**Six-axis collaborative arm for canteen kitchens**

**Who and why**
- Canteens can't staff the job of moving filled pans between hot counters, ovens and shelves.
- Kitchen-equipment dealers sell and install the arm. Their fitter must be able to change one failed axis on site with hand tools.

**What it must do**
- Carry 6 kg at the tool mount, gripper included.
- Pick up EN 631 pans by their 325 mm width, up to full size (530 × 325 mm, rim up to 3 mm high), weighing up to 2.5 kg filled.
- Reach at least 850 mm from the base's vertical axis to the tool mount.
- Serve stations over a 150° arc, and swing a pan across it in 1.5 s.
- Repeat a position within ±0.1 mm.
- At a stop, or if power or air fails, hold its position and keep the pan.

**What it must fit**
- Tool mount to ISO 9409-1-50-4-M6.
- A 300 mm square floor plinth. The arm's own seat must stand at least 220 mm above it, clear of the splash rim.
- Our control cabinet, which offers 48 V DC on two rails (fused at 25 A for motion and 2 A for control), a two-channel stop, and 4 bar air through an 8 mm hose. Average draw: 260 W.
- Two people lift it in: 30 kg at most without gripper and pedestal.

**Where it works**
- Beside people, without a fence. No gripping part may press a hand with more than 140 N (ISO/TS 15066).
- In steam, fat and splashes at up to 40 °C. The arm is sealed to IP65.

**Volume and cost**
- 500 a year.
- Works cost up to 9,000 euros with pedestal and gripper, so that dealers keep their margin.

**Design reasoning**

**What full stretch asks of each joint**

I start with the arm level, the tool pointing outward and a full-size pan in the jaws. I allow half of the 6 kg for the gripper and half for the pan, whose middle lies about 340 mm ahead of the tool face.

For reach I choose 480 mm from shoulder to elbow and 385 mm from elbow to wrist. The tool face is 100 mm further on, which makes 965 mm. At the shoulder the pan gives 3 × 9.81 × 1.305 = 38 N m and the gripper 3 × 9.81 × 1.02 = 30 N m. The arm's own parts beyond the shoulder, which I estimate at 12.6 kg with a mean lever of 0.65 m, add 80 N m. That makes 148 N m at the shoulder. The same sum gives about 65 N m at the elbow and 18 N m at the first wrist axis. Dipping the tool a little brings the wrist's 114 mm offset into the lever and adds 2 to 3 N m to each.

For the layout I weigh a wrist whose three axes meet in one point against an offset wrist. The first needs drives placed back in the forearm and gearing through the wrist. The offset wrist repeats one self-contained joint three times, which suits 500 arms a year, so I take it.

Three joint sizes follow: 178 N m for base and shoulder, 87 for the elbow and 31 for the wrist. A large joint at the elbow would save a size, but its extra 2.7 kg adds 2.7 × 9.81 × 0.48 = 13 N m at the shoulder and brings the arm to about 29 kg of the 30 allowed.

**A joint that comes out in one piece**

A planetary gear with 3 arcminutes of play would let the tool wander by 0.84 mm at 965 mm. That rules it out at ±0.1 mm, so I use cup-type strain wave gears, 100:1. Counting 70% efficiency, the motors give 2.6 × 100 × 0.7 = 182 N m, then 87 and 34. An 18-bit encoder on each output resolves 2π × 965 / 2¹⁸ = 0.023 mm at the tool.

The spring-applied brakes hold 240, 110 and 40 N m through the gear, each more than its joint's load. Crossed roller bearings carry the links. When the base starts its swing at about 10 rad/s², the pan, gripper and wrist tilt the elbow's bearing by 39 × 0.83 + 31 × 0.54 + 47 × 0.39 = 67 N m. It is rated for 156. The large bearings take 410 N m, more than the shoulder's peak of 350.

Complete bought drive modules would be quicker to design in, but I expect six of them to eat most of the 9,000 euros. I buy gears, bearings, frameless motors, brakes and encoders, and build them into a cartridge of turned 6061 rings on one ring of long screws. Motor shafts and cable tubes are 42CrMo4, as seals run on them and their walls are thin.

The cartridge, drive board included, is finished on an open bench and screwed to a ledge in the housing. It leaves by the front once the output flange and its lip seal are out, and that is how an axis gets repaired.

The housings number 500 to 1,500 a year in each size. That is too few for die-casting tools, and milling a branched shell from solid wastes most of the block. I sand-cast them in A356 on one core, with 4 mm walls and a 3 mm blend at the branch, and turn them from their three mouths. The rear caps are simple enough for a two-plate mould, so they are PC-ABS with 2° of draft.

Steam and fat rule out fans and vents. O-rings close the seams and caps, a lip seal closes each output, and the motors shed their heat through case and housing. In the three arm joints an aluminium post also cools the drive's bridge.

**Links, wires and the hose**

The links are drawn 6061 tubes, 107.95 and 82.55 mm across with 3.175 mm walls, bonded to turned ends. At the shoulder's peak the larger one sees 350 N m × 54 mm / 1.44 × 10⁶ mm⁴ = 13 MPa. Standard tube needs no tooling. A cast elbow piece turns the corner between elbow joint and forearm.

Most seams are spigots with radial screws, hidden under sprung stainless bands, so a fitter reaches them from outside. The forearm's root is different: about 140 N m arrives there at the elbow's peak, so eight M4 screws along the tube clamp its flange to a solid floor.

Power and data wires run from board to board through hollow shafts, with a slack loop under each cap. The wrist's bore is 10 mm, too small for an 8 mm hose beside a 4 mm bundle, so the air hose runs outside in four clamps. That costs turning range: with the hose fitted, the controller must keep the base within half a turn, and the three wrist axes within half a turn between them.

The pedestal is welded steel: a 190.5 mm tube with a 270 mm foot. Its top is faced after welding, so that the arm's seat is flat.

**Holding a pan without crushing a hand**

Electric jaws would need motors and force control at the tip. With air, pressure and piston area set the force. Each jaw has a twin-rod cylinder with two 16 mm bores and 8 mm rods. Shutting uses the rod side, 302 mm², so at 4 bar it gives 121 N. Opening uses the full 402 mm², which at 4 bar would press a hand caught outside a jaw with 161 N, more than the 140 allowed. A regulator on the valve's opening outlet therefore feeds both jaws at 3 bar: 402 mm² × 0.3 N/mm² = 121 N.

The left jaw shuts to its stop and is the datum. The right one runs at 2.5 bar and presses the pan against it with 75 N, more than the 3 × 10 × 1.305 = 39 N with which the swing pushes the pan sideways. Swung the other way, the left jaw has to hold 75 + 39 = 114 N with its 121, and the jaws' own inertia, about 2 × 0.9 × 10 × 1.1 = 20 N, comes on top. At 134 N it leaves its stop at a hard start, and the right jaw follows the pan. With a pan the controller must therefore ramp at 6 rad/s² at most, which brings 75 + 35 = 110 N; the grip is then to be tested. Shut on nothing, the pads stand 320 mm apart, so a 325 mm pan is always squeezed.

A full-size pan's middle lies beyond the end of the lips, so it would tip off a plain shelf. Its rim therefore sits in a 4 mm channel between a bent 304 lip and a keeper. A miniature rail guide takes the jaw's tilting moment off the rods. The worst case is a jaw that opens or shuts against something at its tip: 121 N × 0.22 m = 27 N m, where the guide takes 36. Opening at 4 bar would bring 35. A closed-centre valve and a non-return valve trap the air at a stop or a supply failure.

**Putting it together**

Cartridges go into housings first. The tool flange and the last two wrist joints are put together on the bench. Then base, shoulder, upper arm, elbow, forearm, first wrist joint and that finished end join in turn, with the finished leads threaded through as each seam closes. The caps go on last, then gripper, clamps and hose. To change an axis, the fitter lifts the caps, unplugs the leads, springs off the bands and parts the seams.

**Against the brief**

- Payload, 6 kg: met on calculation, with about 150 of 178, 67 of 87 and 20 of 31 N m in the worst pose. The link masses are still estimates.
- Pan, 2.5 kg: met. The gripper comes to about 3 kg by estimate, which leaves 3.
- Pan sizes: met, as the pads stand 320 mm apart shut and 420 mm open, and the 4 mm channel takes a 3 mm rim.
- Tool mount: met, with four M6 threads on a 50 mm circle and a 31.5 mm recess.
- Reach: met, 965 mm against 850.
- Arc of 150°: met, even with the hose, which leaves 180°. The swing works out at 1.0 s plus a 0.26 s ramp, about 1.3 s, or 1.44 s with the gentler ramp that the left jaw needs; to be tested. But at full stretch the 0.26 s ramp pushes the food sideways at 10 × 1.305 = 13 m/s², more than gravity, and the full speed pushes it outward at 2.62² × 1.305 = 9 m/s², so hot liquid is thrown out of an open pan. Using the whole 1.5 s, at 2.4 rad/s with a 0.41 s ramp, still leaves about 7.6 m/s² sideways and outward, so for such pans the time is missed at full stretch. Before release the controller must both ramp and turn them more slowly, at rates to be found by trial.
- Repeatability: to be tested.
- Holding at a stop or failure: the brakes suffice on paper; how long the trapped air holds a pan is to be tested.
- Plinth and seat: met, with a 270 mm foot and the seat at 250 mm.
- Arm mass: about 26 kg by estimate, so met if weighing confirms it.
- Cabinet: 48 V and 4 bar fit, and the two-channel stop opens both rails. The control rail feeds 24 W of brakes, 24 W of board supplies and 12 W at the tool, 60 of its 96 W. Two large joints at full torque and speed would draw 2 × 178 × 2.62 / 0.7 = 1,330 W from a 1,200 W rail, so the controller must share the current. The 260 W average is to be measured.
- Hand force, 140 N: met on calculation, at 121 and 75 N when shutting and 121 N when opening.
- IP65, and motor heat at 40 °C: to be tested.
- Pans straight from an oven: not shown. The heat that reaches the silicone pads, their glue and the cylinders' seals has to be worked out.
- Beside people without a fence: missed so far. At 150°/s and full stretch the pan moves at 2.62 × 1.305 = 3.4 m/s, too fast to hit anyone. Before release a safety scanner at the plinth must slow the arm when somebody comes near, and a speed monitor independent of the controller must trip the cabinet's two-channel stop if the arm stays fast; the safe speed and the scanner's place and field have to be worked out, and both devices add to the cost. Contact with the moving arm is then to be tested.
- Changing an axis on site: possible with hand tools; to be tried with a fitter.
- 9,000 euros: not costed; bought parts, castings and labour must be priced for 500 a year before release. Own cartridges, sand castings, standard tube and a repeated wrist joint serve it.

One more weak spot stays open. There are no hard stops, so only the controller keeps the inner wires from overwinding. Each joint needs a stop before release, with trailing dogs where it turns a full circle each way, as a single one would stop it just short of that.

The model doesn't yet have any of the changes I ask for before release: it still lacks the gentler ramp for the left jaw, the slower ramp and turn for open pans, the joints' stops, the safety scanner and the independent speed monitor.

Would you accept a swing of more than 1.5 s when the pan holds liquid or somebody is near?

design.py (build123d, millimetres) builds the pieces and their assembly, and ends with product, the parts list, where each made piece names the folder of its shop programs. Its other words: bodies: what moves as one, the first standing still; joins: how the copies of a body hold; joints: a tree, each at 0 in the pose drawn; couples: gears, screws, belts and cables; cables: drawn only; order: each copy with the way it comes from, and how far; show: about six seconds of the product at work; stands: false if it is held, hung or bolted down; mounted: what a wall, door or bench holds; yearly: how many are made in a year; spec: the ratings, loads, sizes and flows of such a product; drives: what moves each axis; tools: tool points with their payload. Part 1 of 4:

FILE: design.py
"""Six-axis collaborative kitchen arm, 6 kg, on its pedestal, with a pneumatic pan gripper."""

import functools
import math
from types import SimpleNamespace as Sizes

from build123d import *


# ---------------------------------------------------------------- pose
BASE_TURN = 25  # the base's pads, from +x
HEADING = 67  # the arm's plane, from +x
LEAN = 32  # upper arm, back from upright
RISE = 35  # forearm, above level
TOOL_TURN = -15  # tool axis, from the arm's plane
TOOL_ROLL = 4  # the gripper's left side, above level
ELBOW_BEND = 90 + LEAN - RISE

# ---------------------------------------------------------------- links
UPPER_ARM = 480  # J2 to J3
FOREARM = 385  # J3 to J4
ELBOW_SIDE, ELBOW_FORWARD = 70, 92  # the elbow piece's two legs
ELBOW_STRAIGHT = 17  # at each socket
SEAM_GAP = 0.5  # between a housing and the link that its joint turns
WALL = 4  # castings
BLEND = 3  # branch to barrel
PLAY, SEAM_PLAY = 0.04, 0.08  # on diameter: pilots and bonded seats; the wide pilots of seams and cartridges
PRESS = 0.005  # on diameter: the ground k5 seats of the motor bearings' inner rings and of the wave generators
CENTRING, TUBE_PRESS = 0.01, 0.015  # on diameter: the play of each pilot that centres a gear, and a cable tube's grip in its output bearing
FLOAT = 0.02  # on diameter: the seats of the rear motor bearings and of the encoder rings, and a dowel's reamed second hole
PIN_PRESS, SLIP = 0.02, 0.1  # a dowel's first hole under its size, and a drilled second hole over it
KEY_PIN, LEDGE_PIN_L, PIN_PROUD = 3, 8, 3  # the dowels that clock seams, cartridges and gear stacks
SEAM_PIN_L, SEAM_PIN_PROUD, KEYWAY_DEPTH, KEYWAY_ROUND = 6, 1.2, 2, 1.2  # a spigot's pin, and the socket's keyway for it
GLUE_GAP = 0.15  # all round a flange in its tube
SHOULDER = 4  # thickness of the floor of a housing's socket
BAND_T, BAND_LAND, BAND_SPLIT = 0.61, 0.75, 1  # strip, rim beside its groove, opening in degrees
BAND_STOCK = 1.5  # cast round a socket's mouth, so that the band's groove cleans up
RIM_BREAK, EDGE_BREAK = 0.3, 0.5  # the chamfers of a thin rim, and of the other cut edges that a hand meets
SINK = 0.3  # seam screw heads, under the groove's floor
LAP, COLLAR = 25, 8  # tube flanges: bonded length and collar
TUBE_WALL = 3.175
# The forearm's root: screws along the tube draw its flange onto the floor of a short socket in the elbow piece. They keep it shut to 500 N m; the elbow's peak puts 140 there
ROOT = Sizes(socket=7, lead=0.6, gap=0.2, way=24, flare=1.5, screw=4, screw_l=16, screws=8, screw_r=30)
FLARE_H, FLARE_R, FLARE_NECK = 36, 18, 6  # shoulder adapter: height, its round, the cove above it
CLAMP_W, CLAMP_T, CLAMP_SPLIT = 12, 3, 1
LUG_L, LUG_T, CLAMP_SCREW, CLAMP_ROUND = 8, 6, 3, 1.7
HOSE_D, EYE_D, EYE_WALL, GROMMET_RIM = 8, 11, 2, 1.2  # behind the tubes
UPPER_CLAMP_TURN = 10

# ---------------------------------------------------------------- fasteners
PITCH = {3: 0.5, 4: 0.7, 5: 0.8, 6: 1, 8: 1.25}
TAP_DRILL = {3: 2.5, 4: 3.3, 5: 4.2, 6: 5, 8: 6.8}
CLEAR = {3: 3.4, 4: 4.5, 5: 5.5, 6: 6.6, 8: 9}
HEAD = {3: 5.5, 4: 7, 5: 8.5, 6: 10, 8: 13}  # ISO 4762
KEY = {3: 2.5, 4: 3, 5: 4, 6: 5, 8: 6}
SMALL_KEY = {3: 2, 4: 2.5, 5: 3}  # ISO 10642 and ISO 7380
CONE = 2.24  # ISO 10642 head, in diameters
SEAM_SCREW_L = 10  # under the bands

# ---------------------------------------------------------------- joints
# A joint's z runs along its axis from the housing's output face to the cap; its branch points along +x.
SEAL_W, RIM_END, OUTER_RING_Z = 4, 4.5, -1.5
CAP_WALL, CAP_SPIGOT, CAP_DRAFT, CAP_INSET, CAP_LEDGE = 2.7, 7, 2, 8, 11
# A cap's O-ring, 60 Shore A, is squeezed by 0.8, and by 0.35 still with the widest moulding at 70 C; the spigot's top land centres the cap
CAP_CORD, CAP_CORD_ROOM, CAP_GROOVE, CAP_PLAY = 3, 2.3, 4, 0.35  # room and play at the rim, from which the draft takes some
CAP_LEAD, CAP_LEAD_L, NOTCH_W, NOTCH_H = 0.9, 2, 8, 1.2  # the rim's lead-in for the O-ring, and its two pry notches
CAP_SCREW, CAP_SCREW_L, CAP_BOSS, CAP_POCKET = 3, 10, 11.4, 7.4
CAP_GAP = 0.6  # a cap stands on its bosses; its rim, with the vestige of its gate, stays clear of the housing
CAP_COVE, CAP_STEP, SPIGOT_EDGE = CAP_WALL / 2, 0.1, 0.6  # round a boss; more wall above the spigot; the spigot's chamfer and the cove over it
WASHER_BORE, WASHER_D, WASHER_T = 3.2, 7, 0.5  # seals a cap screw
CORD, CORD_GROOVE = 2, 2.5  # the O-rings of the seams and the gear rings
CORD_ROOM, SEAM_LAND = 1.6, 1.5  # a seam's O-ring as squeezed, and from its groove to the socket's floor
NOSE, NOSE_L, NOSE_CONE = 0.9, 5, 1.5  # a seam steps in beyond its screws, so that the O-ring passes clear of their holes
SEAL_WEB, TUBE_SEAL_W, TUBE_SEAL_RING = 1, 3.175, 3.175  # the cable tube's seal: its stop, width and radial depth
LEDGE_GAP, LEDGE_LAND = 0.6, 3  # round the cartridge in the ledge's bore, and from the ledge's face to the gear ring's O-ring
GLAND_DEPTH, GLAND_LENGTH = 0.75, 1.3  # in cords: the room for the O-ring on each of a circular spline's pilots
SNAP_GROOVE, SNAP_DEPTH, SNAP_LAND, SNAP_W, SNAP_PLAY = 1.1, 0.4, 1.4, 1.75, 0.02  # a snap ring ahead of each ring of the front motor bearing
PLATE_LIP = 1.2  # behind that bearing
CASE_WALL, CASE_FLOOR, CASE_LIP, COIL_GAP = 6, 4, 1.5, 1.5
TAPPED_FLOOR = 5  # of a motor case whose posts and heat sink are screwed on over the coil's end
POST_SCREW, POST_AF, POST_THREAD, POST_START = 3, 5.5, 8, 60
BOARD_T, READ_GAP = 1.6, 0.4
SHIM = 0.8  # under each encoder ring: picked after gauging down from the posts' tops, which brings the read gap within 0.15
READ_HEAD_W, READ_HEAD_L, READ_HEAD_H = 5, 8, 2.6  # a nonius head on its carrier: across the tracks, along them, and high
PULLER_LEDGE = 1.5  # under the motor's encoder ring
CLIP_T, CLIP_W, CLIP_EYE = 0.8, 4, 7  # holds the bus wires ahead of their plugs
MOTOR_LEAD_ANGLE, BRAKE_LEAD_ANGLE, BRAKE_LEAD_D = 120, 240, 1  # the plugs, and the thickness of the brake's flat twin lead
MOTOR_EXIT_ANGLE, BRAKE_EXIT_ANGLE, BRAKE_EXIT_Z = 78, 222, 3  # each lead starts between the same two posts as its plug
WAVE_H, WAVE_FREE = 1, 2.5  # the rear motor bearing's wave washer, fitted and free
BUSH_RIM, BUSH_T, BUSH_BARB, BUSH_PLAY, BUSH_SLIT = 0.8, 0.6, 0.4, 0.1, 25  # centres the board on the cable tube; slit in degrees
LEAD_BUSH_WALL, LEAD_BUSH_L = 1, 5  # lines the motor wires' hole
BRAKE_EAR, RACEWAY = 8, 0.6  # width of an ear; depth of a motor bearing's groove
RATIO = 100

# Shaft, brake, encoders and board: one set for J1 to J3 and one for the wrist
# A connector is its length, width and height, and the width of the plug alone
ARM_SET = Sizes(
    name="Arm", tube_d=19.05, tube_bore=16, shaft_bore=20.5, shaft_end=24.5, flat=0.6, rotor_seat=28, collar=32, seal_d=40, seal_w=4,
    bearing="6805", bearing_bore=25, bearing_d=37, bearing_w=7, inner_ring_d=28.8, outer_ring_bore=32.7, lip_bore=33.5, wave_bore=30.5, hub_d=43,
    brake_d=62, brake_h=16, brake_flange_t=3, brake_hub=31, post_r=37, post_h=25,
    ring_h=8, motor_ring_d=50, motor_ring_bore=23, output_ring_d=35, output_ring_bore=17.6, board_d=84, board_bore=20, board_flat=34,
    lead_r=35.5, brake_plug_r=35.5, lead_hole=7, lead_d=2, bus_d=5, bus_at=(-4, 25), signal_at=(2, 35), bus_plug=(19, 9.6, 7.4, 6.9), motor_plug=(7.4, 18.6, 17, 15.9),
)
WRIST_SET = Sizes(
    name="Wrist", tube_d=12.7, tube_bore=10, shaft_bore=13.5, shaft_end=16.5, flat=0.5, rotor_seat=19.5, collar=22.5, seal_d=28, seal_w=3,
    bearing="6803", bearing_bore=17, bearing_d=26, bearing_w=5, inner_ring_d=19.9, outer_ring_bore=22.7, lip_bore=23.5, wave_bore=21, hub_d=32,
    brake_d=44, brake_h=13, brake_flange_t=2.5, brake_hub=22, post_r=27, post_h=20,
    ring_h=6, motor_ring_d=42, motor_ring_bore=15.2, output_ring_d=28, output_ring_bore=11.6, board_d=62, board_bore=14, board_flat=25,
    lead_r=25, brake_plug_r=27, lead_hole=6, lead_d=1.3, bus_d=4, bus_at=(-2, 15.5), signal_at=(1.5, 24.8), bus_plug=(19, 9.6, 4.4, 6.9), motor_plug=(4.4, 12.6, 17, 9.9),
)
BRAKE_PLUG, SIGNAL_PLUG = (4.5, 5.9, 8, 5.8), (4.8, 9, 10, 7.5)
FEED_PLUG = (19, 6.7, 7.4, 3.9)  # ahead of a wrist board's fuse: its pins lie one over the other, so the onward lead doesn't fit it
# Stands on an arm joint's motor case and reaches over the brake to the underside of the bridge; x is radial
HEAT_SINK = Sizes(angle=155, w=18, reach=26, inner=31.5, outer=40.5, head=7, round=3.5, screw_x=36, screws=10, screw_l=25, seat=20.5, pocket=6, gap=0.8, pad=1)
BUS_PEG, BUS_PEG_X = 3, -1  # the snap peg of a Micro-Fit socket, from the plug's middle


def joint_size(**sizes):
    """A joint's sizes, and the stations along its axis that follow from them."""
    j = Sizes(**sizes)
    k = j.set
    j.r, j.rear_r = j.d / 2, j.rear_d / 2
    j.spigot_r = j.r - j.socket_wall
    j.nose_r, j.tube_collar = j.spigot_r - NOSE, j.roller_bore + 4
    j.rim_r, j.seal_r, j.cup_r = j.spigot_r - 3.5, j.spigot_r + 0.5, j.roller_d / 2 + 1.5
    j.ledge_r = j.roller_d / 2 + LEDGE_GAP
    j.seam_z = BAND_LAND + j.band_w / 2
    j.z_spigot = -SEAM_GAP - j.socket
    j.z_hub = j.z_spigot - j.hub
    j.z_roller = j.z_spigot + j.plate - 1
    j.z_flex = j.z_roller + j.roller_w
    j.z_pilot = j.z_flex + j.boss_t - 0.5
    j.z_mount = j.z_flex - 2
    j.z_ledge = j.z_mount + j.mount_t
    j.z_spline = j.z_flex + j.cup
    j.z_plate = j.z_spline + j.spline_w
    j.z_case = j.z_plate + j.plate_t
    j.z_stack_pin = (j.z_spline + j.z_case - j.stack_pin_l) / 2
    j.z_seal = j.z_plate + j.pilot_h + 0.5
    j.z_front_bearing = j.z_seal + k.seal_w + SNAP_LAND + SNAP_GROOVE
    j.z_stack = j.z_front_bearing + k.bearing_w + 2
    j.z_web = j.z_stack - j.coil - COIL_GAP
    j.z_stack_end = j.z_stack + j.stack
    j.z_floor = j.z_stack_end + j.coil + COIL_GAP
    j.z_brake = j.z_floor + j.floor
    j.z_board = j.z_brake + k.brake_flange_t + k.post_h
    j.z_rings = j.z_board - READ_HEAD_H - READ_GAP - k.ring_h
    j.z_output_ring = j.z_rings + k.ring_h / 2
    j.z_shaft, j.z_shaft_end = j.z_spline, j.z_output_ring - 1
    j.z_tube_end = j.z_board + BOARD_T + BUSH_T
    j.z_cap = j.neck + j.r + 4
    j.z_rear = j.z_cap + CAP_SPIGOT
    j.cap_h = j.neck + j.back - j.z_cap
    j.stack_thread = OUTER_RING_Z + j.stack_screw_l - j.z_case + 1.5
    return j


LARGE = joint_size(  # J1 and J2
    name="Large", set=ARM_SET, d=140, swell=3, rear_d=138, neck=92, branch=88, back=88, cap_round=6, cap_screws=4,
    socket=16, socket_wall=5, band_w=12.5, seam_screw=5, seam_screws=10,
    # inside
    plate=6, hub=3, output_screw=6, output_screw_l=18, output_screws=8, output_r=33,
    roller_bore=26, roller_split=78, roller_d=112, roller_w=25.5, roller=8,
    mount_t=6, ledge=10, mount_screw=4, mount_screw_l=16, mount_screws=12, mount_r=61,
    gear=32, spline_d=110, spline_w=14, pilot_d=90, pilot_h=3, pilot_cord=1, flex_d=82, cup=28, boss_d=53, boss_t=5,
    flex_screw=8, flex_screw_l=16, flex_screws=8, flex_r=20, pin=5, pin_l=10,
    stack_screw=5, stack_screw_l=75, stack_screws=12, stack_r=50, stack_pin_l=30, plate_t=7.5, case_flange=18,
    stator_d=85, stator_bore=56, stack=34, coil=7, floor=TAPPED_FLOOR,
)
MEDIUM = joint_size(  # J3
    name="Medium", set=ARM_SET, d=112, swell=2.5, rear_d=108, neck=64, branch=72, back=80, cap_round=13, cap_screws=4,
    socket=14, socket_wall=5, band_w=10.5, seam_screw=4, seam_screws=10,
    # inside
    plate=5.5, hub=3, output_screw=5, output_screw_l=16, output_screws=8, output_r=25,
    roller_bore=20, roller_split=60, roller_d=85, roller_w=21, roller=4.5,
    mount_t=6, ledge=10, mount_screw=4, mount_screw_l=16, mount_screws=8, mount_r=47,
    gear=25, spline_d=85, spline_w=10, pilot_d=67, pilot_h=3, pilot_cord=1, flex_d=63, cup=24, boss_d=40, boss_t=4,
    flex_screw=6, flex_screw_l=12, flex_screws=8, flex_r=15, pin=4, pin_l=8,
    stack_screw=4, stack_screw_l=60, stack_screws=8, stack_r=37.5, stack_pin_l=24, plate_t=6, case_flange=14,
    stator_d=68, stator_bore=47, stack=22, coil=6, floor=CASE_FLOOR,
)
SMALL = joint_size(  # J4 to J6
    name="Small", set=WRIST_SET, d=88, swell=1.5, rear_d=86, neck=57, branch=57, back=63, cap_round=5, cap_screws=3,
    socket=12, socket_wall=4.5, band_w=8.5, seam_screw=3, seam_screws=8,
    # inside
    plate=5, hub=1, output_screw=4, output_screw_l=12, output_screws=6, output_r=16.5,
    roller_bore=14, roller_split=42, roller_d=62, roller_w=18.5, roller=3.5,
    mount_t=5, ledge=8, mount_screw=3, mount_screw_l=12, mount_screws=6, mount_r=35.5,
    gear=17, spline_d=60, spline_w=6.5, pilot_d=48, pilot_h=2.5, pilot_cord=0.8, flex_d=44, cup=20, boss_d=30.5, boss_t=3.5,
    flex_screw=5, flex_screw_l=10, flex_screws=6, flex_r=11, pin=3, pin_l=8,
    stack_screw=3, stack_screw_l=50, stack_screws=6, stack_r=27, stack_pin_l=20, plate_t=5, case_flange=12,
    stator_d=48, stator_bore=34, stack=16, coil=4.5, floor=CASE_FLOOR,
)

UPPER_TUBE = Sizes(d=107.95, clamps=(176, 354), length=UPPER_ARM - LARGE.branch - FLARE_H - COLLAR - MEDIUM.branch)
FORE_TUBE = Sizes(d=82.55, clamps=(144, 263), length=FOREARM - ELBOW_FORWARD - 2 * COLLAR - SMALL.branch)

# ---------------------------------------------------------------- pedestal and base
PEDESTAL_H = 250
PEDESTAL_D, PEDESTAL_WALL = 190.5, 3.175
TOP_T, TOP_BORE = 12, 120  # as faced after welding
TOP_SPIGOT_D, TOP_SPIGOT, TOP_BEVEL = PEDESTAL_D - 2 * PEDESTAL_WALL - 0.4, 2, 2  # the top lies on the tube's end; the weld fills the bevel and is dressed flush
FOOT_D, FOOT_T, FOOT_BORE, ANCHOR_R, ANCHOR_HOLE, ANCHORS = 270, 9.53, 150, 117, 13.5, 6
PEDESTAL_TUBE_L = PEDESTAL_H - FOOT_T - TOP_T + TOP_SPIGOT
BASE_H, BASE_D, BASE_T, BASE_FLOOR, BASE_DRAFT = 50, 182, 10, 5, 1.2
BOLT, BOLT_L, BOLT_R, SPOT_D, SPOT = 8, 20, 80, 15, 0.5
DOWEL, DOWEL_L = 8, 16
PAD_W, PAD_H, PAD_X, PAD_ROUND, PAD_EDGE = 44, 35, 88, 4, 2
BASE_NECK = PAD_H + 1  # turned from here up; below, the band's stock stays on the wall
INLET_Z, INLET_D, INLET_SCREW_Y, INLET_SCREW_L = 18, 16, 15, 10
INLET = Sizes(flange_w=40, flange_t=3, w=24, h=29, length=36, hood_l=40, gland_d=22, gland_l=20, cable_d=9)

# ---------------------------------------------------------------- tool flange; its face is ISO 9409-1-50-4-M6
TOOL_L, TOOL_EDGE = 42.5, 3
FACE_D, FACE_H, FACE_R, FACE_SCREW, FACE_THREAD = 63, 6.5, 25, 6, 8
RECESS_D, RECESS_H, TOOL_PIN, TOOL_PIN_L = 31.5, 6.2, 6, 32
TOOL_LEDGE, TOOL_WELL_D, TOOL_WELL, TOOL_THREAD = 27, 40, 32, 5.5
TOOL_BOARD_D, TOOL_SCREW_R, TOOL_LEAD_R, TOOL_CLIP_ANGLE, TOOL_PLUG_Y = 66, 29, 25, 240, 10
TOOL_PLUG = (10, 9, 5.8, 7.5)  # lies flat, under J6's screw heads
PORT_PLUG, BUTTON_PLUG = (4.3, 10.8, 7.3, 8.8), (4.3, 5.8, 7.3, 3.8)  # upright, outside those heads; each passes its port's core, 11 and 7 across
SOCKET_PORT, BUTTON_PORT = Sizes(angle=70, d=12, af=14, spot=17), Sizes(angle=-25, d=8, af=10, spot=12)
PORT_PITCH, PORT_SINK, PORT_Z = 1, 1, 20
PORT_WALL = SMALL.socket_wall + SHOULDER - PORT_SINK

# ---------------------------------------------------------------- gripper: z forward from the tool face, x to the left, y up
CYLINDER = Sizes(length=103, w=54, t=21, bore=16, rod=8, rods=24, stroke=50, gap=2, plate=8, screws=34, start=34, ports=(22, 62))
CYLINDER_SCREWS = (15, 88)  # from its closed end
CYLINDER_POCKET, CYLINDER_POCKET_H = 7, 3  # its mounting holes' counterbores, in the rear face
FITTING = Sizes(thread=5, stud=4, af=8, branch_z=9, branch_l=14)  # the speed controllers and the regulator
BEAM_T, BEAM_LOBE, SPACER_BORE, SPIGOT_H = 7.94, 72, 20, 5
GUIDE = Sizes(h=13, length=45.4, w=27, t=10, screw=3, screws=20, thread=3.5, x=115,  # size 12 miniature guide, long carriage
              rail_l=100, rail_w=12, rail_t=8, rail_pitch=25, rail_x=90)
GUIDE_SEAT, GUIDE_POCKET = 5, 6.5  # of the carriage's screws in the beam
ARM_T, ARM_W, ARM_SCREWS = 7.94, 30, 20  # from the rail to the jaw
BEAM_Z = CYLINDER.t + BEAM_T
BLOCK_T, BLOCK_L, BLOCK_SCREW_Z, BLOCK_THREAD = 19, BEAM_Z + GUIDE.h, 35, 10
BAR_T, BAR_L, BAR_H = 6.35, 230, 46
LIP_T, LIP_R, LIP_IN, LIP_HEEL, LIP_START, SHELF_Y = 1.9, 2, 14, 104, 54, -25
LIP_SCREWS, LIP_PITCH, LIP_ROWS = 5, 38, (-13, -1)
JAW_ROUND = 3
# The pan's rim, up to 3 high, lies in a channel between the lip's shelf and the keeper, with its edge against the pad
CHANNEL, KEEPER_T, KEEPER_H, KEEPER_LEAD, KEEPER_THREAD = 4, 12.7, 25.4, 2, 9
JAW_PAD_T, JAW_PAD_H, JAW_PAD_L = 4, 7.5, BAR_L - LIP_START - 10  # shut, the pads stand 5 closer than an EN 631 pan's 325
PAD_SQUEEZE, PAD_PLAY, PAD_POCKET_ROUND = 0.3, 0.25, 2.5  # the keeper clamps the pad's upper half in a pocket
VALVE = Sizes(length=100, h=27, t=18, x=70, screws=28, outlets=13, outlet_h=8, buttons=26, button_d=8)
CHECK = Sizes(d=13, length=28, thread_d=9.7, pitch=0.907, thread=6)  # the non-return valve in the G1/8 inlet
GRIP_SCREW = 4
REED, REED_L, REED_X, REED_Y = 4, 22, 12, 15  # switch in the cylinder's slot
PLATE_X = CYLINDER.start + CYLINDER.length + CYLINDER.gap
BLOCK_X = PLATE_X + CYLINDER.plate
BAR_X = BLOCK_X + BLOCK_T
ARM_END = BAR_X - 0.5
LIP_X, LIP_UP, LIP_MIDDLE = BAR_X - LIP_T, CHANNEL + KEEPER_H, (LIP_START + BAR_L) / 2
VALVE_Y = -CYLINDER.w / 2 - 3 - VALVE.h / 2

# ================================================================ features that many pieces share
UP = (Align.CENTER, Align.CENTER, Align.MIN)
DOWN = (Align.CENTER, Align.CENTER, Align.MAX)
FLIP = Rot(180, 0, 0)


def broken(profile):
    """The corners (r, z) of a profile; a third number chamfers that corner."""
    corners = []
    for before, here, after in zip(profile[-1:] + profile[:-1], profile, profile[1:] + profile[:1]):
        if len(here) == 2:
            corners.append(here)
            continue
        for other in (before, after):
            step = here[2] / math.dist(here[:2], other[:2])
            corners.append((here[0] + (other[0] - here[0]) * step, here[1] + (other[1] - here[1]) * step))
    return corners


def section(profile):
    """The half section of a round piece, to be revolved about z."""
    with BuildSketch(Plane.XZ) as sketch:
        with BuildLine():
            Polyline(*broken(profile), close=True)
        make_face()
    return sketch.sketch


def sleeve(bore, d, z0, z1, edge=0.3):
    return [(bore / 2, z0, edge), (d / 2, z0, edge), (d / 2, z1, edge), (bore / 2, z1, edge)]


def circle_of(count, r, z, facing=1, start=None):
    """Places on a bolt circle. The z of a place points out of its hole, the way a screw's head does."""
    start = 180 / count if start is None else start
    return [Rot(0, 0, start + 360 * n / count) * Pos(r, 0, z) * Rot(90 - 90 * facing, 0, 0) for n in range(count)]


def round_about(count, r, z):
    return [Rot(0, 0, (n + 0.5) * 360 / count) * Pos(r, 0, z) * Rot(0, 90, 0) for n in range(count)]


def drill(places, d, depth):
    with Locations(*[place * Pos(0, 0, -depth) for place in places]):
        Cylinder(d / 2, depth + 0.05, align=UP, mode=Mode.SUBTRACT)


def drill_depth(size, thread):
    return thread + 3 * PITCH[size]


def tap(places, size, thread):
    """Blind tapped holes."""
    drill(places, TAP_DRILL[size], drill_depth(size, thread))
    drill(places, size, thread)


def seam_heads(j):
    """The seam screws of a socket, whose mouth is at z = 0 and opens toward +z."""
    return round_about(j.seam_screws, j.r - BAND_T - SINK, -j.seam_z)


def seam_threads(j, gap=0.0):
    return round_about(j.seam_screws, j.spigot_r, -gap - j.seam_z)


def seam_groove(j, gap=0.0):
    """The O-ring's groove in a spigot's nose, deeper in the socket than the screws: diameter, from and to."""
    z = SEAM_LAND - gap - j.socket
    return 2 * (j.nose_r - CORD_ROOM), z, z + CORD_GROOVE


def seam_pin(j, gap=0.0):
    """Where the pin leaves a spigot, between two screws."""
    return Pos(j.spigot_r, 0, -gap - j.seam_z) * Rot(0, 90, 0)


def spigot_nose(j, end, gap=0.0):
    """The corners of a spigot from its end to its full diameter."""
    nose, step = j.nose_r - SEAM_PLAY / 2, NOSE_L + 0.1 - gap - j.socket
    return [(nose, end, 0.5), (nose, step), (j.spigot_r - SEAM_PLAY / 2, step, 0.3)]


def cut_groove(d, z0, z1, open_to):
    """A groove whose floor has the diameter d, and which is open as far as the radius open_to."""
    revolve(section([(d / 2, z0), (open_to, z0), (open_to, z1), (d / 2, z1)]), Axis.Z, mode=Mode.SUBTRACT)


def cut_spigot(j, gap=0.0):
    """A seam's spigot: the O-ring's groove, the tapped holes and the pin's hole."""
    cut_groove(*seam_groove(j, gap), j.r)
    drill(seam_threads(j, gap), j.seam_screw, j.spigot_r - j.cup_r + 0.5)
    drill([seam_pin(j, gap)], KEY_PIN - PIN_PRESS, SEAM_PIN_L - SEAM_PIN_PROUD)


def socket_bore(j):
    """The pilot bore, then a cone that leads the O-ring into the sealing bore."""
    cone = NOSE_L - j.socket
    return [(0, 0), (j.spigot_r + 0.5, 0), (j.spigot_r, -0.5), (j.spigot_r, cone), (j.nose_r, cone - NOSE_CONE), (j.nose_r, -j.socket), (0, -j.socket)]


def keyway(j):
    """The outline of a socket's keyway at the mouth, and how far in it goes."""
    with BuildSketch() as sketch:
        with Locations((j.spigot_r, 0)):
            RectangleRounded(2 * KEYWAY_DEPTH, KEY_PIN + PLAY, KEYWAY_ROUND)
    return sketch.sketch, j.seam_z + KEY_PIN / 2 + 0.3


def break_edge(at, r, size):
    """Chamfers the outer edge of a round face, which looks along the z of its place."""
    revolve(at * section([(r - 1.5 * size, size / 2), (r + size / 2, size / 2), (r + size / 2, -1.5 * size)]), Axis(at), mode=Mode.SUBTRACT)


def cut_band_groove(j, at):
    groove = [(j.r - BAND_T, -BAND_LAND), (j.r + 1, -BAND_LAND), (j.r + 1, -BAND_LAND - j.band_w), (j.r - BAND_T, -BAND_LAND - j.band_w)]
    revolve(at * section(groove), Axis(at), mode=Mode.SUBTRACT)


def cut_socket(j, at):
    """A seam's socket: the bore with its lead-in and keyway, the band's groove, and the countersunk holes under the band."""
    revolve(at * section(socket_bore(j)), Axis(at), mode=Mode.SUBTRACT)
    cut_band_groove(j, at)
    outline, length = keyway(j)
    extrude(at * outline, -length, mode=Mode.SUBTRACT)
    mouths = [at * head * Pos(0, 0, SINK + 0.05) for head in seam_heads(j)]
    drill(mouths, CLEAR[j.seam_screw], j.socket_wall + 1)
    mouth_r = CONE * j.seam_screw / 2 + SINK + 0.05
    with Locations(*mouths):
        Cone(1, mouth_r, mouth_r - 1, align=DOWN, mode=Mode.SUBTRACT)


def cut_flat(k, z0, z1):
    """The flat on a motor shaft's end."""
    with Locations((k.shaft_end / 2 - k.flat, 0, z0)):
        Box(2 * k.flat, k.shaft_end, z1 - z0, align=(Align.MIN, Align.CENTER, Align.MIN), mode=Mode.SUBTRACT)


def flatted_bore(k, play=PLAY):
    """The bore of a hub that sits on that flat."""
    with BuildSketch() as sketch:
        Circle((k.shaft_end + play) / 2)
        with Locations((k.shaft_end / 2 - k.flat + PLAY / 2, 0)):
            Rectangle(k.shaft_end, k.shaft_end, align=(Align.MIN, Align.CENTER), mode=Mode.SUBTRACT)
    return sketch.sketch


# ================================================================ housings and caps
def branch_socket(j):
    return Pos(j.branch, 0, j.neck) * Rot(0, 90, 0)


def mount_holes(j, z):
    return circle_of(j.mount_screws, j.mount_r, z, -1)


def ledge_pin(j, z):
    """Clocks the cartridge, so that the board's flat faces the branch."""
    return Pos(-j.mount_r, 0, z) * FLIP


def cap_holes(j, z):
    return circle_of(j.cap_screws, j.rear_r - CAP_INSET, z)


def barrel_arc(j, inset=0.0):
    return (j.r - inset, 0), (j.r + j.swell - inset, j.z_cap / 2), (j.rear_r - inset, j.z_cap)


@functools.cache
def housing_skin(j_name):
    """The barrel, which swells a little, and its branch, blended."""
    j = JOINT_SIZES[j_name]
    with BuildPart() as skin:
        with BuildSketch(Plane.XZ):
            with BuildLine():
                arc = ThreePointArc(*barrel_arc(j))
                Polyline(arc @ 1, (0, j.z_cap), (0, 0), arc @ 0)
            make_face()
        revolve(axis=Axis.Z)
        add(skin.part.rotate(Axis.Z, 180), mode=Mode.REPLACE)
        with BuildSketch(Plane.YZ):
            with Locations((0, j.neck)):
                Circle(j.r)
        extrude(amount=j.branch)
        fillet(skin.edges().filter_by(GeomType.BSPLINE), BLEND)
    return skin.part


@functools.cache
def housing_room(j_name):
    """The cored room between the two ledges, and its way out through the branch, which leaves the front ledge and its sealing bore whole."""
    j = JOINT_SIZES[j_name]
    front, rear, way = j.z_ledge + j.ledge, j.z_cap - WALL, j.spigot_r - SHOULDER - 3
    low, high = max(j.neck - way, front), j.neck + way
    with BuildPart() as room:
        with BuildSketch(Plane.XZ) as outline:
            with BuildLine():
                arc = ThreePointArc(*barrel_arc(j, WALL))
                Polyline(arc @ 1, (0, j.z_cap), (0, 0), arc @ 0)
            make_face()
            Polygon((0, front - 2), (j.d, front + 2), (j.d, rear - 2), (0, rear + 2), align=None, mode=Mode.INTERSECT)
            fillet(outline.vertices().filter_by(lambda corner: corner.X > 1), 2)
        revolve(axis=Axis.Z)
        add(room.part.rotate(Axis.Z, 180), mode=Mode.REPLACE)
        with BuildSketch(Plane.YZ):
            with Locations((0, (low + high) / 2)):
                Ellipse(j.r - WALL - 0.5, (high - low) / 2)
        extrude(amount=j.branch - j.socket - SHOULDER)
    return room.part


def housing_front(j):
    """Seal seat, cartridge seat, and the bore of the ledge with a lead-in for the gear ring's O-ring."""
    return [(j.seal_r + 0.5, 0), (j.seal_r, 0.5), (j.seal_r, SEAL_W), (j.spigot_r, SEAL_W), (j.spigot_r, j.z_ledge),
            (j.ledge_r + 0.6, j.z_ledge), (j.ledge_r, j.z_ledge + NOSE_CONE), (j.ledge_r, j.z_ledge + j.ledge + 2)]


def cap_spigot(j):
    """Radii of the spigot under the cap, of its O-ring groove, and of the opening."""
    return j.rear_r - CAP_WALL - CAP_PLAY, j.rear_r - CAP_WALL - CAP_CORD_ROOM, j.rear_r - CAP_LEDGE


def branch_way(j):
    """The cored opening in a socket's floor."""
    return j.spigot_r - SHOULDER - 4


def make_housing(j):
    spigot, groove, opening = cap_spigot(j)
    low, high = (j.z_cap + (CAP_SPIGOT + side * CAP_GROOVE) / 2 for side in (-1, 1))
    with BuildPart() as housing:
        add(housing_skin(j.name))
        revolve(section([(0, j.z_cap), (spigot, j.z_cap), (spigot, low), (groove, low), (groove, high), (spigot, high), (spigot, j.z_rear, SPIGOT_EDGE), (0, j.z_rear)]), Axis.Z)
        add(housing_room(j.name), mode=Mode.SUBTRACT)
        revolve(section([(0, 0), *housing_front(j), (0, j.z_ledge + j.ledge + 2)]), Axis.Z, mode=Mode.SUBTRACT)
        drill([Pos(0, 0, j.z_rear)], 2 * opening, CAP_SPIGOT + WALL + 2)
        drill([branch_socket(j)], 2 * branch_way(j), j.socket + SHOULDER + 1)
        cut_socket(j, branch_socket(j))
        break_edge(branch_socket(j), j.r, RIM_BREAK)
        break_edge(FLIP, j.r, EDGE_BREAK)
        cut_groove(2 * spigot, j.z_cap - CAP_GAP, low, j.d)
        break_edge(Pos(0, 0, j.z_cap - CAP_GAP), j.rear_r, RIM_BREAK)
        drill(mount_holes(j, j.z_ledge), j.mount_screw, j.ledge + 1.5)
        drill([ledge_pin(j, j.z_ledge)], KEY_PIN + FLOAT, PIN_PROUD + 0.3)
        drill(cap_holes(j, j.z_rear), CAP_SCREW, CAP_SPIGOT + WALL + 1.5)
    return housing.part


def drafted_dome(r, h, edge):
    with BuildPart() as dome:
        with BuildSketch(Plane.XZ) as outline:
            Polygon((0, 0), (r, 0), (r - h * math.tan(math.radians(CAP_DRAFT)), h), (0, h), align=None)
            fillet(outline.vertices().group_by(Axis.Y)[-1].sort_by(Axis.X)[-1], edge)
        revolve(axis=Axis.Z)
    return dome.part


def cap_dome(j, inset):
    """The cap's outside, or with an inset the room under it; its rim lies on z = 0."""
    return drafted_dome(j.rear_r - inset, j.cap_h - inset, j.cap_round - inset)


def cap_room(j):
    """The room under the cap with the rim's lead-in and notches, less the screw bosses, which blend into wall and top."""
    mouth = j.rear_r - CAP_WALL + CAP_LEAD
    with BuildPart() as notches:
        with BuildSketch():
            Rectangle(NOTCH_W, j.rear_d + 2)
        extrude(amount=NOTCH_H, taper=10)
        add(cap_dome(j, 0), mode=Mode.INTERSECT)
    with BuildPart() as room:
        add(cap_dome(j, CAP_WALL + CAP_STEP))
        with BuildSketch():
            with PolarLocations(j.rear_r, j.cap_screws, 180 / j.cap_screws):
                SlotCenterToCenter(2 * CAP_INSET, CAP_BOSS)
        extrude(amount=j.cap_h, taper=-1, mode=Mode.SUBTRACT)
        fillet(room.faces().sort_by(Axis.Z)[-1].edges().filter_by(lambda edge: edge.length < 2 * CAP_BOSS), CAP_COVE)
        add(drafted_dome(j.rear_r - CAP_WALL, CAP_SPIGOT, SPIGOT_EDGE))
        Cone(mouth, mouth - 2 * CAP_LEAD, 2 * CAP_LEAD_L, align=UP)
        add(notches.part)
    return room.part


def make_cap(j):
    seats = cap_holes(j, CAP_SPIGOT + CAP_WALL)
    with BuildPart() as cap:
        add(cap_dome(j, 0))
        add(cap_room(j), mode=Mode.SUBTRACT)
        with Locations(*seats):
            Cone(CAP_POCKET / 2, CAP_POCKET / 2 + 0.4, j.cap_h, align=UP, mode=Mode.SUBTRACT)
        drill(seats, CLEAR[CAP_SCREW], CAP_WALL)
    return cap.part


def make_band(j):
    """A split strip of spring temper, sprung into a socket's groove over the seam screws."""
    with BuildPart() as band:
        revolve(section([(j.r - BAND_T, 0.1), (j.r, 0.1), (j.r, j.band_w - 0.1), (j.r - BAND_T, j.band_w - 0.1)]), Axis.Z, 360 - BAND_SPLIT)
    return band.part


# ================================================================ the joint cartridge
def output_holes(j, z):
    return circle_of(j.output_screws, j.output_r, z, -1)


def flex_holes(j, z):
    return circle_of(j.flex_screws, j.flex_r, z)


def flange_pin(j, z):
    """Clocks the output flange, and so the next link, on the bearing's inner ring."""
    return Pos(j.output_r, 0, z)


def stack_holes(j, z):
    return circle_of(j.stack_screws, j.stack_r, z, -1, 0)


def stack_pin(j, z, facing=-1):
    """Stands in the gear ring, and clocks the circular spline, the bearing plate and the motor case."""
    return circle_of(j.stack_screws, j.stack_r, z, facing)[0]


def post_holes(k, z):
    return circle_of(3, k.post_r, z, 1, POST_START)


def lead_hole(k, z):
    return Rot(0, 0, MOTOR_EXIT_ANGLE) * Pos(k.lead_r - 1, 0, z)


def sink_holes(z):
    return [Pos(HEAT_SINK.screw_x, side * HEAT_SINK.screws / 2, z) for side in (-1, 1)]


def sink_place(j):
    return Pos(0, 0, j.z_brake) * Rot(0, 0, HEAT_SINK.angle)


def case_rear_holes(j):
    """For the board's posts and, in the arm's joints, the heat sink."""
    return post_holes(j.set, j.z_brake) + ([sink_place(j) * hole for hole in sink_holes(0)] if j.set is ARM_SET else [])


def output_flange_profile(j):
    """It is centred on the cable tube's collar, and comes off without it."""
    bore, hub, relief = j.tube_collar / 2, j.output_r + j.output_screw + 2, j.roller_split / 2 + 0.5
    return [(bore, j.z_hub, 0.5), (hub, j.z_hub), (hub + j.hub, j.z_spigot), *spigot_nose(j, j.z_spigot, SEAM_GAP), (j.spigot_r - SEAM_PLAY / 2, -SEAM_GAP),
            (j.rim_r, -SEAM_GAP), (j.rim_r, RIM_END, 0.8), (j.cup_r, RIM_END, 0.3), (j.cup_r, j.z_roller + 1),
            (relief, j.z_roller + 1, 0.3), (relief, j.z_roller), (bore, j.z_roller, 0.5)]


def make_output_flange(j):
    with BuildPart() as flange:
        revolve(section(output_flange_profile(j)), Axis.Z)
        drill(output_holes(j, j.z_hub), CLEAR[j.output_screw], j.z_roller - j.z_hub)
        drill([flange_pin(j, j.z_roller)], j.pin + FLOAT, PIN_PROUD + 0.3)
        cut_spigot(j, SEAM_GAP)
    return flange.part


def pilot_gland(j, z, way):
    """From the face at z into the bore that takes a circular spline's pilot: a step for the O-ring."""
    r, floor = j.pilot_d / 2 + GLAND_DEPTH * j.pilot_cord, z + way * GLAND_LENGTH * j.pilot_cord
    return [(r, z, 0.25), (r, floor), (j.pilot_d / 2, floor)]


def ledge_groove(j):
    """For the gear ring's O-ring, which seals in the ledge's bore: diameter, from and to."""
    z = j.z_ledge + LEDGE_LAND
    return 2 * (j.ledge_r - CORD_ROOM), z, z + CORD_GROOVE


def gear_ring_profile(j):
    flange, body, bore = j.spigot_r - SEAM_PLAY / 2, j.roller_d / 2, j.pilot_d / 2
    return [(bore, j.z_flex, 0.3), (body, j.z_flex), (body, j.z_mount, 0.3), (flange, j.z_mount, 0.3), (flange, j.z_ledge, 0.6),
            (body, j.z_ledge), (body, j.z_spline, 0.5), *pilot_gland(j, j.z_spline, -1)]


def make_gear_ring(j):
    """Holds the output bearing and the circular spline in line, and carries the cartridge in its housing."""
    with BuildPart() as ring:
        revolve(section(gear_ring_profile(j)), Axis.Z)
        cut_groove(*ledge_groove(j), j.r)
        drill(stack_holes(j, j.z_flex), CLEAR[j.stack_screw], j.cup)
        drill(mount_holes(j, j.z_mount), CLEAR[j.mount_screw], j.mount_t)
        drill([ledge_pin(j, j.z_mount)], KEY_PIN - PIN_PRESS, j.mount_t)
        drill([stack_pin(j, j.z_spline, 1)], KEY_PIN - PIN_PRESS, j.z_spline - j.z_stack_pin)
    return ring.part


def bearing_seat(k):
    """The rear bearing slides in it, against a wave washer."""
    return (k.bearing_d + FLOAT) / 2


def snap_grooves(j):
    """Ahead of the front bearing, in the shaft and in the plate: diameter, from and to."""
    return [(d, j.z_front_bearing - SNAP_GROOVE, j.z_front_bearing) for d in (j.set.bearing_bore - 2 * SNAP_DEPTH, j.set.bearing_d + 2 * SNAP_DEPTH)]


def bearing_plate_profile(j):
    """From the gear's side, bored in one chucking: the spline's pilot, the seat of the seal that keeps the grease out of the motor, and the bearing's K6 seat with its lip."""
    k = j.set
    seat, stop, back, spigot = k.bearing_d / 2, j.z_seal + k.seal_w, j.z_front_bearing + k.bearing_w, (j.stator_d - PLAY) / 2
    return [(k.seal_d / 2, j.z_seal, 0.4), (j.pilot_d / 2, j.z_seal), *pilot_gland(j, j.z_plate, 1)[::-1], (j.roller_d / 2, j.z_plate, 0.3),
            (j.roller_d / 2, j.z_case, 0.3), (spigot, j.z_case), (spigot, j.z_web, 0.5), (k.hub_d / 2, j.z_web), (k.hub_d / 2, back + PLATE_LIP, 0.5),
            (k.lip_bore / 2, back + PLATE_LIP, 0.3), (k.lip_bore / 2, back), (seat, back), (seat, stop, 0.3), (k.seal_d / 2, stop)]


def make_bearing_plate(j):
    with BuildPart() as plate:
        revolve(section(bearing_plate_profile(j)), Axis.Z)
        cut_groove(*snap_grooves(j)[1], 0)
        drill(stack_holes(j, j.z_plate), CLEAR[j.stack_screw], j.plate_t)
        drill([stack_pin(j, j.z_plate)], KEY_PIN + SLIP, j.plate_t)
    return plate.part


def motor_case_profile(j):
    k = j.set
    bore, wall, step, seat = j.stator_d / 2, j.stator_d / 2 + CASE_WALL, j.z_case + j.case_flange, j.z_floor + k.bearing_w + WAVE_H
    return [(bore, j.z_case, 0.5), (j.roller_d / 2, j.z_case, 0.3), (j.roller_d / 2, step, 0.5), (wall, step), (wall, j.z_brake, 0.5),
            (k.hub_d / 2, j.z_brake), (k.hub_d / 2, seat + CASE_LIP, 0.5), (k.lip_bore / 2, seat + CASE_LIP, 0.3), (k.lip_bore / 2, seat),
            (bearing_seat(k), seat), (bearing_seat(k), j.z_floor, 0.5), (bore - 1.5, j.z_floor), (bore - 1.5, j.z_stack_end), (bore, j.z_stack_end)]


LEAD_DEPTH = CASE_FLOOR + COIL_GAP + 3


def make_motor_case(j):
    with BuildPart() as case:
        revolve(section(motor_case_profile(j)), Axis.Z)
        tap(stack_holes(j, j.z_case), j.stack_screw, j.stack_thread)
        drill([stack_pin(j, j.z_case)], KEY_PIN + SLIP, j.z_stack_pin + j.stack_pin_l + 0.5 - j.z_case)
        tap(case_rear_holes(j), POST_SCREW, POST_THREAD - 1)
        drill([lead_hole(j.set, j.z_brake)], j.set.lead_hole, LEAD_DEPTH)
    return case.part


def shaft_seats(j):
    """From and to, for the front bearing's seat with the seal's track, and for the rear bearing's."""
    return (j.z_seal - 0.5, j.z_front_bearing + j.set.bearing_w), (j.z_floor, j.z_floor + j.set.bearing_w + 0.5)


def generator_seats(j):
    """Diameter, from and to: the wave generator is bonded on the first, and centred by the second, a k5 seat in its ground H6 bore."""
    middle = j.z_shaft + j.spline_w / 2
    return (j.set.shaft_end - PLAY, j.z_shaft, middle), (j.set.shaft_end + PRESS, middle, shaft_seats(j)[0][0])


def motor_shaft_profile(j, stock=0.0):
    k = j.set
    (a, b), (c, d) = shaft_seats(j)
    bore, end, seat, rotor = k.shaft_bore / 2, k.shaft_end / 2, (k.bearing_bore + PRESS) / 2 + stock, (k.rotor_seat - PLAY) / 2
    ring, shoulder = (k.motor_ring_bore - FLOAT) / 2 + stock, j.z_rings - SHIM
    tip, *nose = ((size / 2 + stock, z) for size, *ends in generator_seats(j) for z in ends)
    return [(bore, j.z_shaft), (*tip, 0.3 + stock), *nose, (seat, a + 0.4), (seat, b), (rotor, b), (rotor, b + 0.5), (k.collar / 2, b + 0.5, 0.3),
            (k.collar / 2, j.z_stack, 0.3), (rotor, j.z_stack), (rotor, c, 0.3), (seat, c), (seat, d - 0.4), (end, d),
            (end, shoulder), (ring, shoulder), (ring, j.z_shaft_end, 0.3 + stock), (bore, j.z_shaft_end)]


def shaft_flats(j):
    return (j.z_shaft, j.z_plate), (shaft_seats(j)[1][1] + 1, j.z_rings - SHIM)


def make_motor_shaft(j):
    with BuildPart() as shaft:
        revolve(section(motor_shaft_profile(j)), Axis.Z)
        cut_groove(*snap_grooves(j)[0], j.r)
        for z0, z1 in shaft_flats(j):
            cut_flat(j.set, z0, z1)
    return shaft.part


def make_tube(d, wall, length):
    with BuildPart() as tube:
        with BuildSketch():
            Circle(d / 2)
            Circle(d / 2 - wall, mode=Mode.SUBTRACT)
        extrude(amount=length)
    return tube.part


def tube_steps(j):
    """Diameter, from and to: the collar, the head in the output bearing's bore, the flexspline's pilot, the shank that the seal runs on, and the encoder ring's seat."""
    k, shoulder = j.set, j.z_output_ring - SHIM
    return [(j.tube_collar - PLAY, j.z_hub, j.z_roller), (j.roller_bore + TUBE_PRESS, j.z_roller, j.z_flex - 0.5), (j.roller_bore - CENTRING, j.z_flex - 0.5, j.z_pilot),
            (k.tube_d, j.z_pilot, shoulder), (k.output_ring_bore - FLOAT, shoulder, j.z_tube_end)]


def cable_tube_profile(j, stock=0.0):
    bore, edges = j.set.tube_bore / 2, {0: 0.5, 5: 0.25, 7: 0.1, 9: 0.2}
    corners = [(d / 2 + stock, z) for d, *ends in tube_steps(j) for z in ends]
    return [(bore, j.z_hub, 1), *((*corner, edges[n]) if n in edges else corner for n, corner in enumerate(corners)), (bore, j.z_tube_end, 0.4)]


def make_cable_tube(j):
    """Turns with the output; centres the flexspline, guards the wires inside the motor shaft and carries the absolute encoder's ring."""
    with BuildPart() as tube:
        revolve(section(cable_tube_profile(j)), Axis.Z)
    return tube.part


SINK_H = ARM_SET.brake_flange_t + ARM_SET.post_h - HEAT_SINK.gap


def sink_outline():
    s = HEAT_SINK
    with BuildSketch(Plane.XZ) as sketch:
        Polygon((s.inner, 0), (s.outer, 0), (s.outer, SINK_H), (s.reach, SINK_H), (s.reach, SINK_H - s.head), (s.inner, SINK_H - s.head), align=None)
        fillet(sketch.vertices().sort_by_distance((s.inner, SINK_H - s.head))[0], s.round)
    return sketch.sketch


def make_heat_sink():
    with BuildPart() as sink:
        extrude(sink_outline(), HEAT_SINK.w / 2, both=True)
        drill(sink_holes(SINK_H), CLEAR[POST_SCREW], SINK_H)
        drill(sink_holes(SINK_H), HEAT_SINK.pocket, SINK_H - HEAT_SINK.seat)
    return sink.part


def make_drive_board(k):
    with BuildPart() as board:
        with BuildSketch():
            Circle(k.board_d / 2)
            Circle(k.board_bore / 2, mode=Mode.SUBTRACT)
            with Locations((k.board_flat, 0)):
                Rectangle(k.board_d, k.board_d, align=(Align.MIN, Align.CENTER), mode=Mode.SUBTRACT)
        extrude(amount=BOARD_T)
        drill(post_holes(k, BOARD_T), POST_SCREW + 0.2, BOARD_T)
        drill([plug * Pos(BUS_PEG_X, 0, 0) for plug in bus_plugs(k)], BUS_PEG, BOARD_T)
    return board.part


# ================================================================ bought parts of the joints
def make_ring(profile):
    with BuildPart() as ring:
        revolve(section(profile), Axis.Z)
    return ring.part

def make_roller_outer(j):
    split, middle, half = j.roller_split / 2 + 0.2, (OUTER_RING_Z + j.z_flex) / 2, j.roller / math.sqrt(2) - 0.15
    with BuildPart() as ring:
        revolve(section([(split, OUTER_RING_Z), ((j.roller_d - CENTRING) / 2, OUTER_RING_Z, 0.5), ((j.roller_d - CENTRING) / 2, j.z_flex, 0.5), (split, j.z_flex),
                         (split, middle + half), (split + half, middle), (split, middle - half)]), Axis.Z)
        drill(stack_holes(j, OUTER_RING_Z), CLEAR[j.stack_screw], j.roller_w)
    return ring.part


def roller_threads(j):
    """The inner ring's tapped holes, for the output flange and for the flexspline: places, size, depth."""
    return [(output_holes(j, j.z_roller), j.output_screw, j.output_screw_l - (j.z_roller - j.z_hub) + 2),
            (flex_holes(j, j.z_flex), j.flex_screw, j.flex_screw_l - j.boss_t + 2)]


def make_roller_inner(j):
    """The inner ring with its row of rollers."""
    split, middle, half = j.roller_split / 2 - 0.01, (OUTER_RING_Z + j.z_flex) / 2, j.roller / math.sqrt(2)
    with BuildPart() as ring:
        revolve(section([(j.roller_bore / 2, j.z_roller, 0.3), (split, j.z_roller, 0.4), (split, middle - half), (split + half, middle),
                         (split, middle + half), (split, j.z_flex, 0.3), (j.roller_bore / 2, j.z_flex, 0.3)]), Axis.Z)
        for places, size, depth in roller_threads(j):
            drill(places, size, depth)
        drill([flange_pin(j, j.z_roller) * FLIP], j.pin - PIN_PRESS, j.pin_l - PIN_PROUD)
    return ring.part


FLEX_WALL = 0.6


def make_flexspline(j):
    """Its bore alone centres it. At their least preload its screws hold 465, 190 and 74 N m by friction, more than each gear's peak."""
    bore, cup, floor = j.roller_bore / 2, j.flex_d / 2, j.z_flex + 1
    with BuildPart() as flexspline:
        revolve(section([(bore, j.z_flex), (j.boss_d / 2, j.z_flex), (j.boss_d / 2, floor), (cup, floor, 1), (cup, j.z_plate), (cup - FLEX_WALL, j.z_plate),
                         (cup - FLEX_WALL, floor + FLEX_WALL, 0.7), (j.boss_d / 2, floor + FLEX_WALL), (j.boss_d / 2, j.z_flex + j.boss_t), (bore, j.z_flex + j.boss_t)]), Axis.Z)
        drill(flex_holes(j, j.z_flex + j.boss_t), CLEAR[j.flex_screw], j.boss_t)
    return flexspline.part


def make_circular_spline(j):
    bore, pilot, front, rear = j.flex_d / 2 + 0.1, (j.pilot_d - CENTRING) / 2, j.z_spline - j.pilot_h, j.z_plate + j.pilot_h
    with BuildPart() as spline:
        revolve(section([(bore, front, 0.5), (pilot, front, 0.3), (pilot, j.z_spline), (j.spline_d / 2, j.z_spline, 0.4), (j.spline_d / 2, j.z_plate, 0.4),
                         (pilot, j.z_plate), (pilot, rear, 0.3), (bore, rear, 0.5)]), Axis.Z)
        drill(stack_holes(j, j.z_spline), CLEAR[j.stack_screw], j.spline_w)
        drill([stack_pin(j, j.z_spline)], KEY_PIN + SLIP, j.spline_w)
    return spline.part


def make_wave_generator(j):
    """Its hub stops on the shaft's end and holds the seal that runs on the cable tube."""
    # The oval cam with its flexible bearing is drawn round
    outer, web = j.flex_d / 2 - FLEX_WALL - 0.1, j.spline_w / 3
    race, hub = outer - j.spline_w * 0.7, j.set.shaft_end / 2 + 3
    bore, seat, floor = j.set.shaft_bore / 2, j.set.tube_d / 2 + TUBE_SEAL_RING, j.z_spline - SEAL_WEB
    with BuildPart() as generator:
        revolve(section([(bore, floor), (seat, floor), (seat, floor - TUBE_SEAL_W, 0.3), (seat + 2, floor - TUBE_SEAL_W, 0.3), (seat + 2, j.z_spline),
                         (outer, j.z_spline, 0.5), (outer, j.z_plate, 0.5), (race, j.z_plate), (race, j.z_spline + web),
                         (hub, j.z_spline + web), (hub, j.z_plate), (bore, j.z_plate)]), Axis.Z)
        extrude(Pos(0, 0, j.z_spline) * flatted_bore(j.set, play=0), j.spline_w, mode=Mode.SUBTRACT)
    return generator.part


def make_stator(j):
    """The stack, with a potted coil end on each side."""
    bore, iron, inner, outer = j.stator_bore / 2, (j.stator_d - PLAY) / 2, j.set.hub_d / 2 + 1, j.stator_d / 2 - 2
    inner, z0, z1 = max(inner, bore + 2), j.z_stack, j.z_stack_end
    return make_ring([(bore, z0), (inner, z0), (inner, z0 - j.coil, 1), (outer, z0 - j.coil, 1), (outer, z0), (iron, z0, 0.3),
                      (iron, z1, 0.3), (outer, z1), (outer, z1 + j.coil, 1), (inner, z1 + j.coil, 1), (inner, z1), (bore, z1)])


def make_rotor(j):
    return make_ring(sleeve(j.set.rotor_seat, j.stator_bore - 1, j.z_stack, j.z_stack_end))


def raceway(k, r):
    return [(r, k.bearing_w / 2 - RACEWAY), (r - RACEWAY, k.bearing_w / 2), (r, k.bearing_w / 2 + RACEWAY)]


def make_bearing_inner(k):
    corners = sleeve(k.bearing_bore, k.inner_ring_d, 0, k.bearing_w)
    return make_ring(corners[:2] + raceway(k, k.inner_ring_d / 2) + corners[2:])


def make_bearing_outer(k):
    """The outer ring with its shields and its row of balls."""
    shield, ring, w = k.inner_ring_d / 2 + 0.05, k.outer_ring_bore / 2, k.bearing_w
    return make_ring([(k.bearing_d / 2, 0, 0.3), (k.bearing_d / 2, w, 0.3), (ring, w), (ring, w - 0.3), (shield, w - 0.3), *raceway(k, shield)[::-1],
                      (shield, 0.3), (ring, 0.3), (ring, 0)])


def make_snap_ring(bore):
    """Flat wire without lugs, picked for thickness so that it fills its groove; z = 0 on the bearing."""
    with BuildPart() as ring:
        revolve(section(sleeve(bore, bore + 2 * SNAP_W, SNAP_PLAY - SNAP_GROOVE, 0, 0.05)), Axis.Z, 340)
    return ring.part


def make_shaft_ring(k):
    return make_snap_ring(k.bearing_bore - 2 * SNAP_DEPTH)


def make_bore_ring(k):
    return make_snap_ring(k.bearing_d + 2 * SNAP_DEPTH - 2 * SNAP_W)


def motor_shim(k):
    return k.motor_ring_bore, k.motor_ring_bore + 3


def output_shim(k):
    return k.output_ring_bore, k.tube_d


def make_shim(bore, d):
    return make_tube(d, (d - bore) / 2, SHIM)


def make_wave_washer(k):
    # Drawn as the room that its waves fill when fitted
    return make_ring(sleeve(k.wave_bore, k.bearing_d - 0.4, 0, WAVE_H, 0.1))


def make_gap_pad():
    """On the heat sink; the board squeezes it."""
    s = HEAT_SINK
    with BuildPart() as pad:
        with Locations((s.reach, 0, SINK_H)):
            Box(s.outer - s.reach, s.w, s.pad, align=(Align.MIN, Align.CENTER, Align.MIN))
    return pad.part


def make_lead_grommet(k):
    return make_ring(sleeve(k.lead_hole - 2 * LEAD_BUSH_WALL, k.lead_hole - PLAY, -LEAD_BUSH_L, 0, 0.2))


def make_brake(k):
    """Magnet body with three ears, armature and cover plate; z = 0 on the motor case."""
    pilot, recess, bore, body = (k.hub_d + PLAY) / 2, k.bearing_w + WAVE_H + CASE_LIP - CASE_FLOOR + 0.5, k.brake_hub / 2 + 0.5, k.brake_d / 2
    with BuildPart() as brake:
        revolve(section([(pilot, 0, 0.4), (body, 0), (body, k.brake_h, 0.5), (bore, k.brake_h), (bore, k.brake_h - 1.5), (body - 3, k.brake_h - 1.5),
                         (body - 3, k.brake_h - 4), (bore, k.brake_h - 4), (bore, recess), (pilot, recess)]), Axis.Z)
        with BuildSketch():
            with PolarLocations(k.post_r - 3, 3, POST_START):
                SlotCenterToCenter(6, BRAKE_EAR)
        extrude(amount=k.brake_flange_t)
        drill(post_holes(k, k.brake_flange_t), CLEAR[POST_SCREW], k.brake_flange_t)
    return brake.part


def make_brake_disc(k):
    # The disc floats on its hub's splines; the two are drawn as one
    hub, disc, start = k.brake_hub / 2, k.brake_d / 2 - 4, k.bearing_w + 1.5 - CASE_FLOOR
    with BuildPart() as brake_disc:
        revolve(section([(0, start), (hub, start, 0.3), (hub, k.brake_h - 3.9), (disc, k.brake_h - 3.9), (disc, k.brake_h - 1.6), (hub, k.brake_h - 1.6),
                         (hub, k.brake_h - 1, 0.3), (0, k.brake_h - 1)]), Axis.Z)
        extrude(flatted_bore(k), k.brake_h, mode=Mode.SUBTRACT)
    return brake_disc.part


def make_motor_ring(k):
    """A puller under its ledge takes it off, and with it the output's ring in its recess."""
    bore, recess, outer, floor = k.motor_ring_bore / 2, k.output_ring_d / 2 + 1, k.motor_ring_d / 2, k.ring_h / 2 - 0.5
    return make_ring([(bore, 0, 0.1), (outer - PULLER_LEDGE, 0), (outer - PULLER_LEDGE, PULLER_LEDGE), (outer, PULLER_LEDGE), (outer, k.ring_h),
                      (recess, k.ring_h), (recess, floor), (bore, floor)])


def make_output_ring(k):
    return make_ring(sleeve(k.output_ring_bore, k.output_ring_d, k.ring_h / 2, k.ring_h, 0.1))


def make_tube_bush(k):
    """A clip bush in the board's bore; z = 0 on the board's underside."""
    bore, seat, top = (k.output_ring_bore + BUSH_PLAY) / 2, k.board_bore / 2, BOARD_T + BUSH_T
    with BuildPart() as bush:
        revolve(section([(bore, -1, 0.2), (seat - 0.1, -1), (seat + BUSH_BARB, 0), (seat, 0), (seat, BOARD_T), (seat + BUSH_RIM, BOARD_T),
                         (seat + BUSH_RIM, top), (bore, top)]), Axis.Z, 360 - BUSH_SLIT)
    return bush.part


def make_block(length, width, height):
    with BuildPart() as block:
        Box(length, width, height, align=UP)
    return block.part


def read_heads(k):
    """Under the board, each along its tracks: over the motor's ring, and over the output's."""
    return [Rot(0, 0, turn) * Pos((d - READ_HEAD_W - 1) / 2, 0, 0) * FLIP for d, turn in ((k.motor_ring_d, 60), (k.output_ring_d, -60))]


def make_plug(length, width, height, plug_w):
    # A keyed plug latched in its socket, which stands on z = 0 and alone is soldered; the two are drawn as one
    lying, rear = length > height, (Align.MIN, Align.CENTER, Align.MIN)
    with BuildPart() as plug:
        with Locations((-length / 2, 0, 0)):
            Box(0.6 * length if lying else length, width, height if lying else 0.6 * height, align=rear)
            Box(length, plug_w, height, align=rear)
        if lying:
            with Locations((0, 0, height)):
                Box(length / 2, 3, 1.2, align=UP)
        else:
            with Locations((length / 2, 0, height / 2)):
                Box(2, 3, height / 2)
    return plug.part


def bus_plugs(k):
    """The motor rail on top of the board, out and in; their wires leave toward +x."""
    x, y = k.bus_at
    return [Pos(x, side * y, BOARD_T) for side in (-1, 1)]
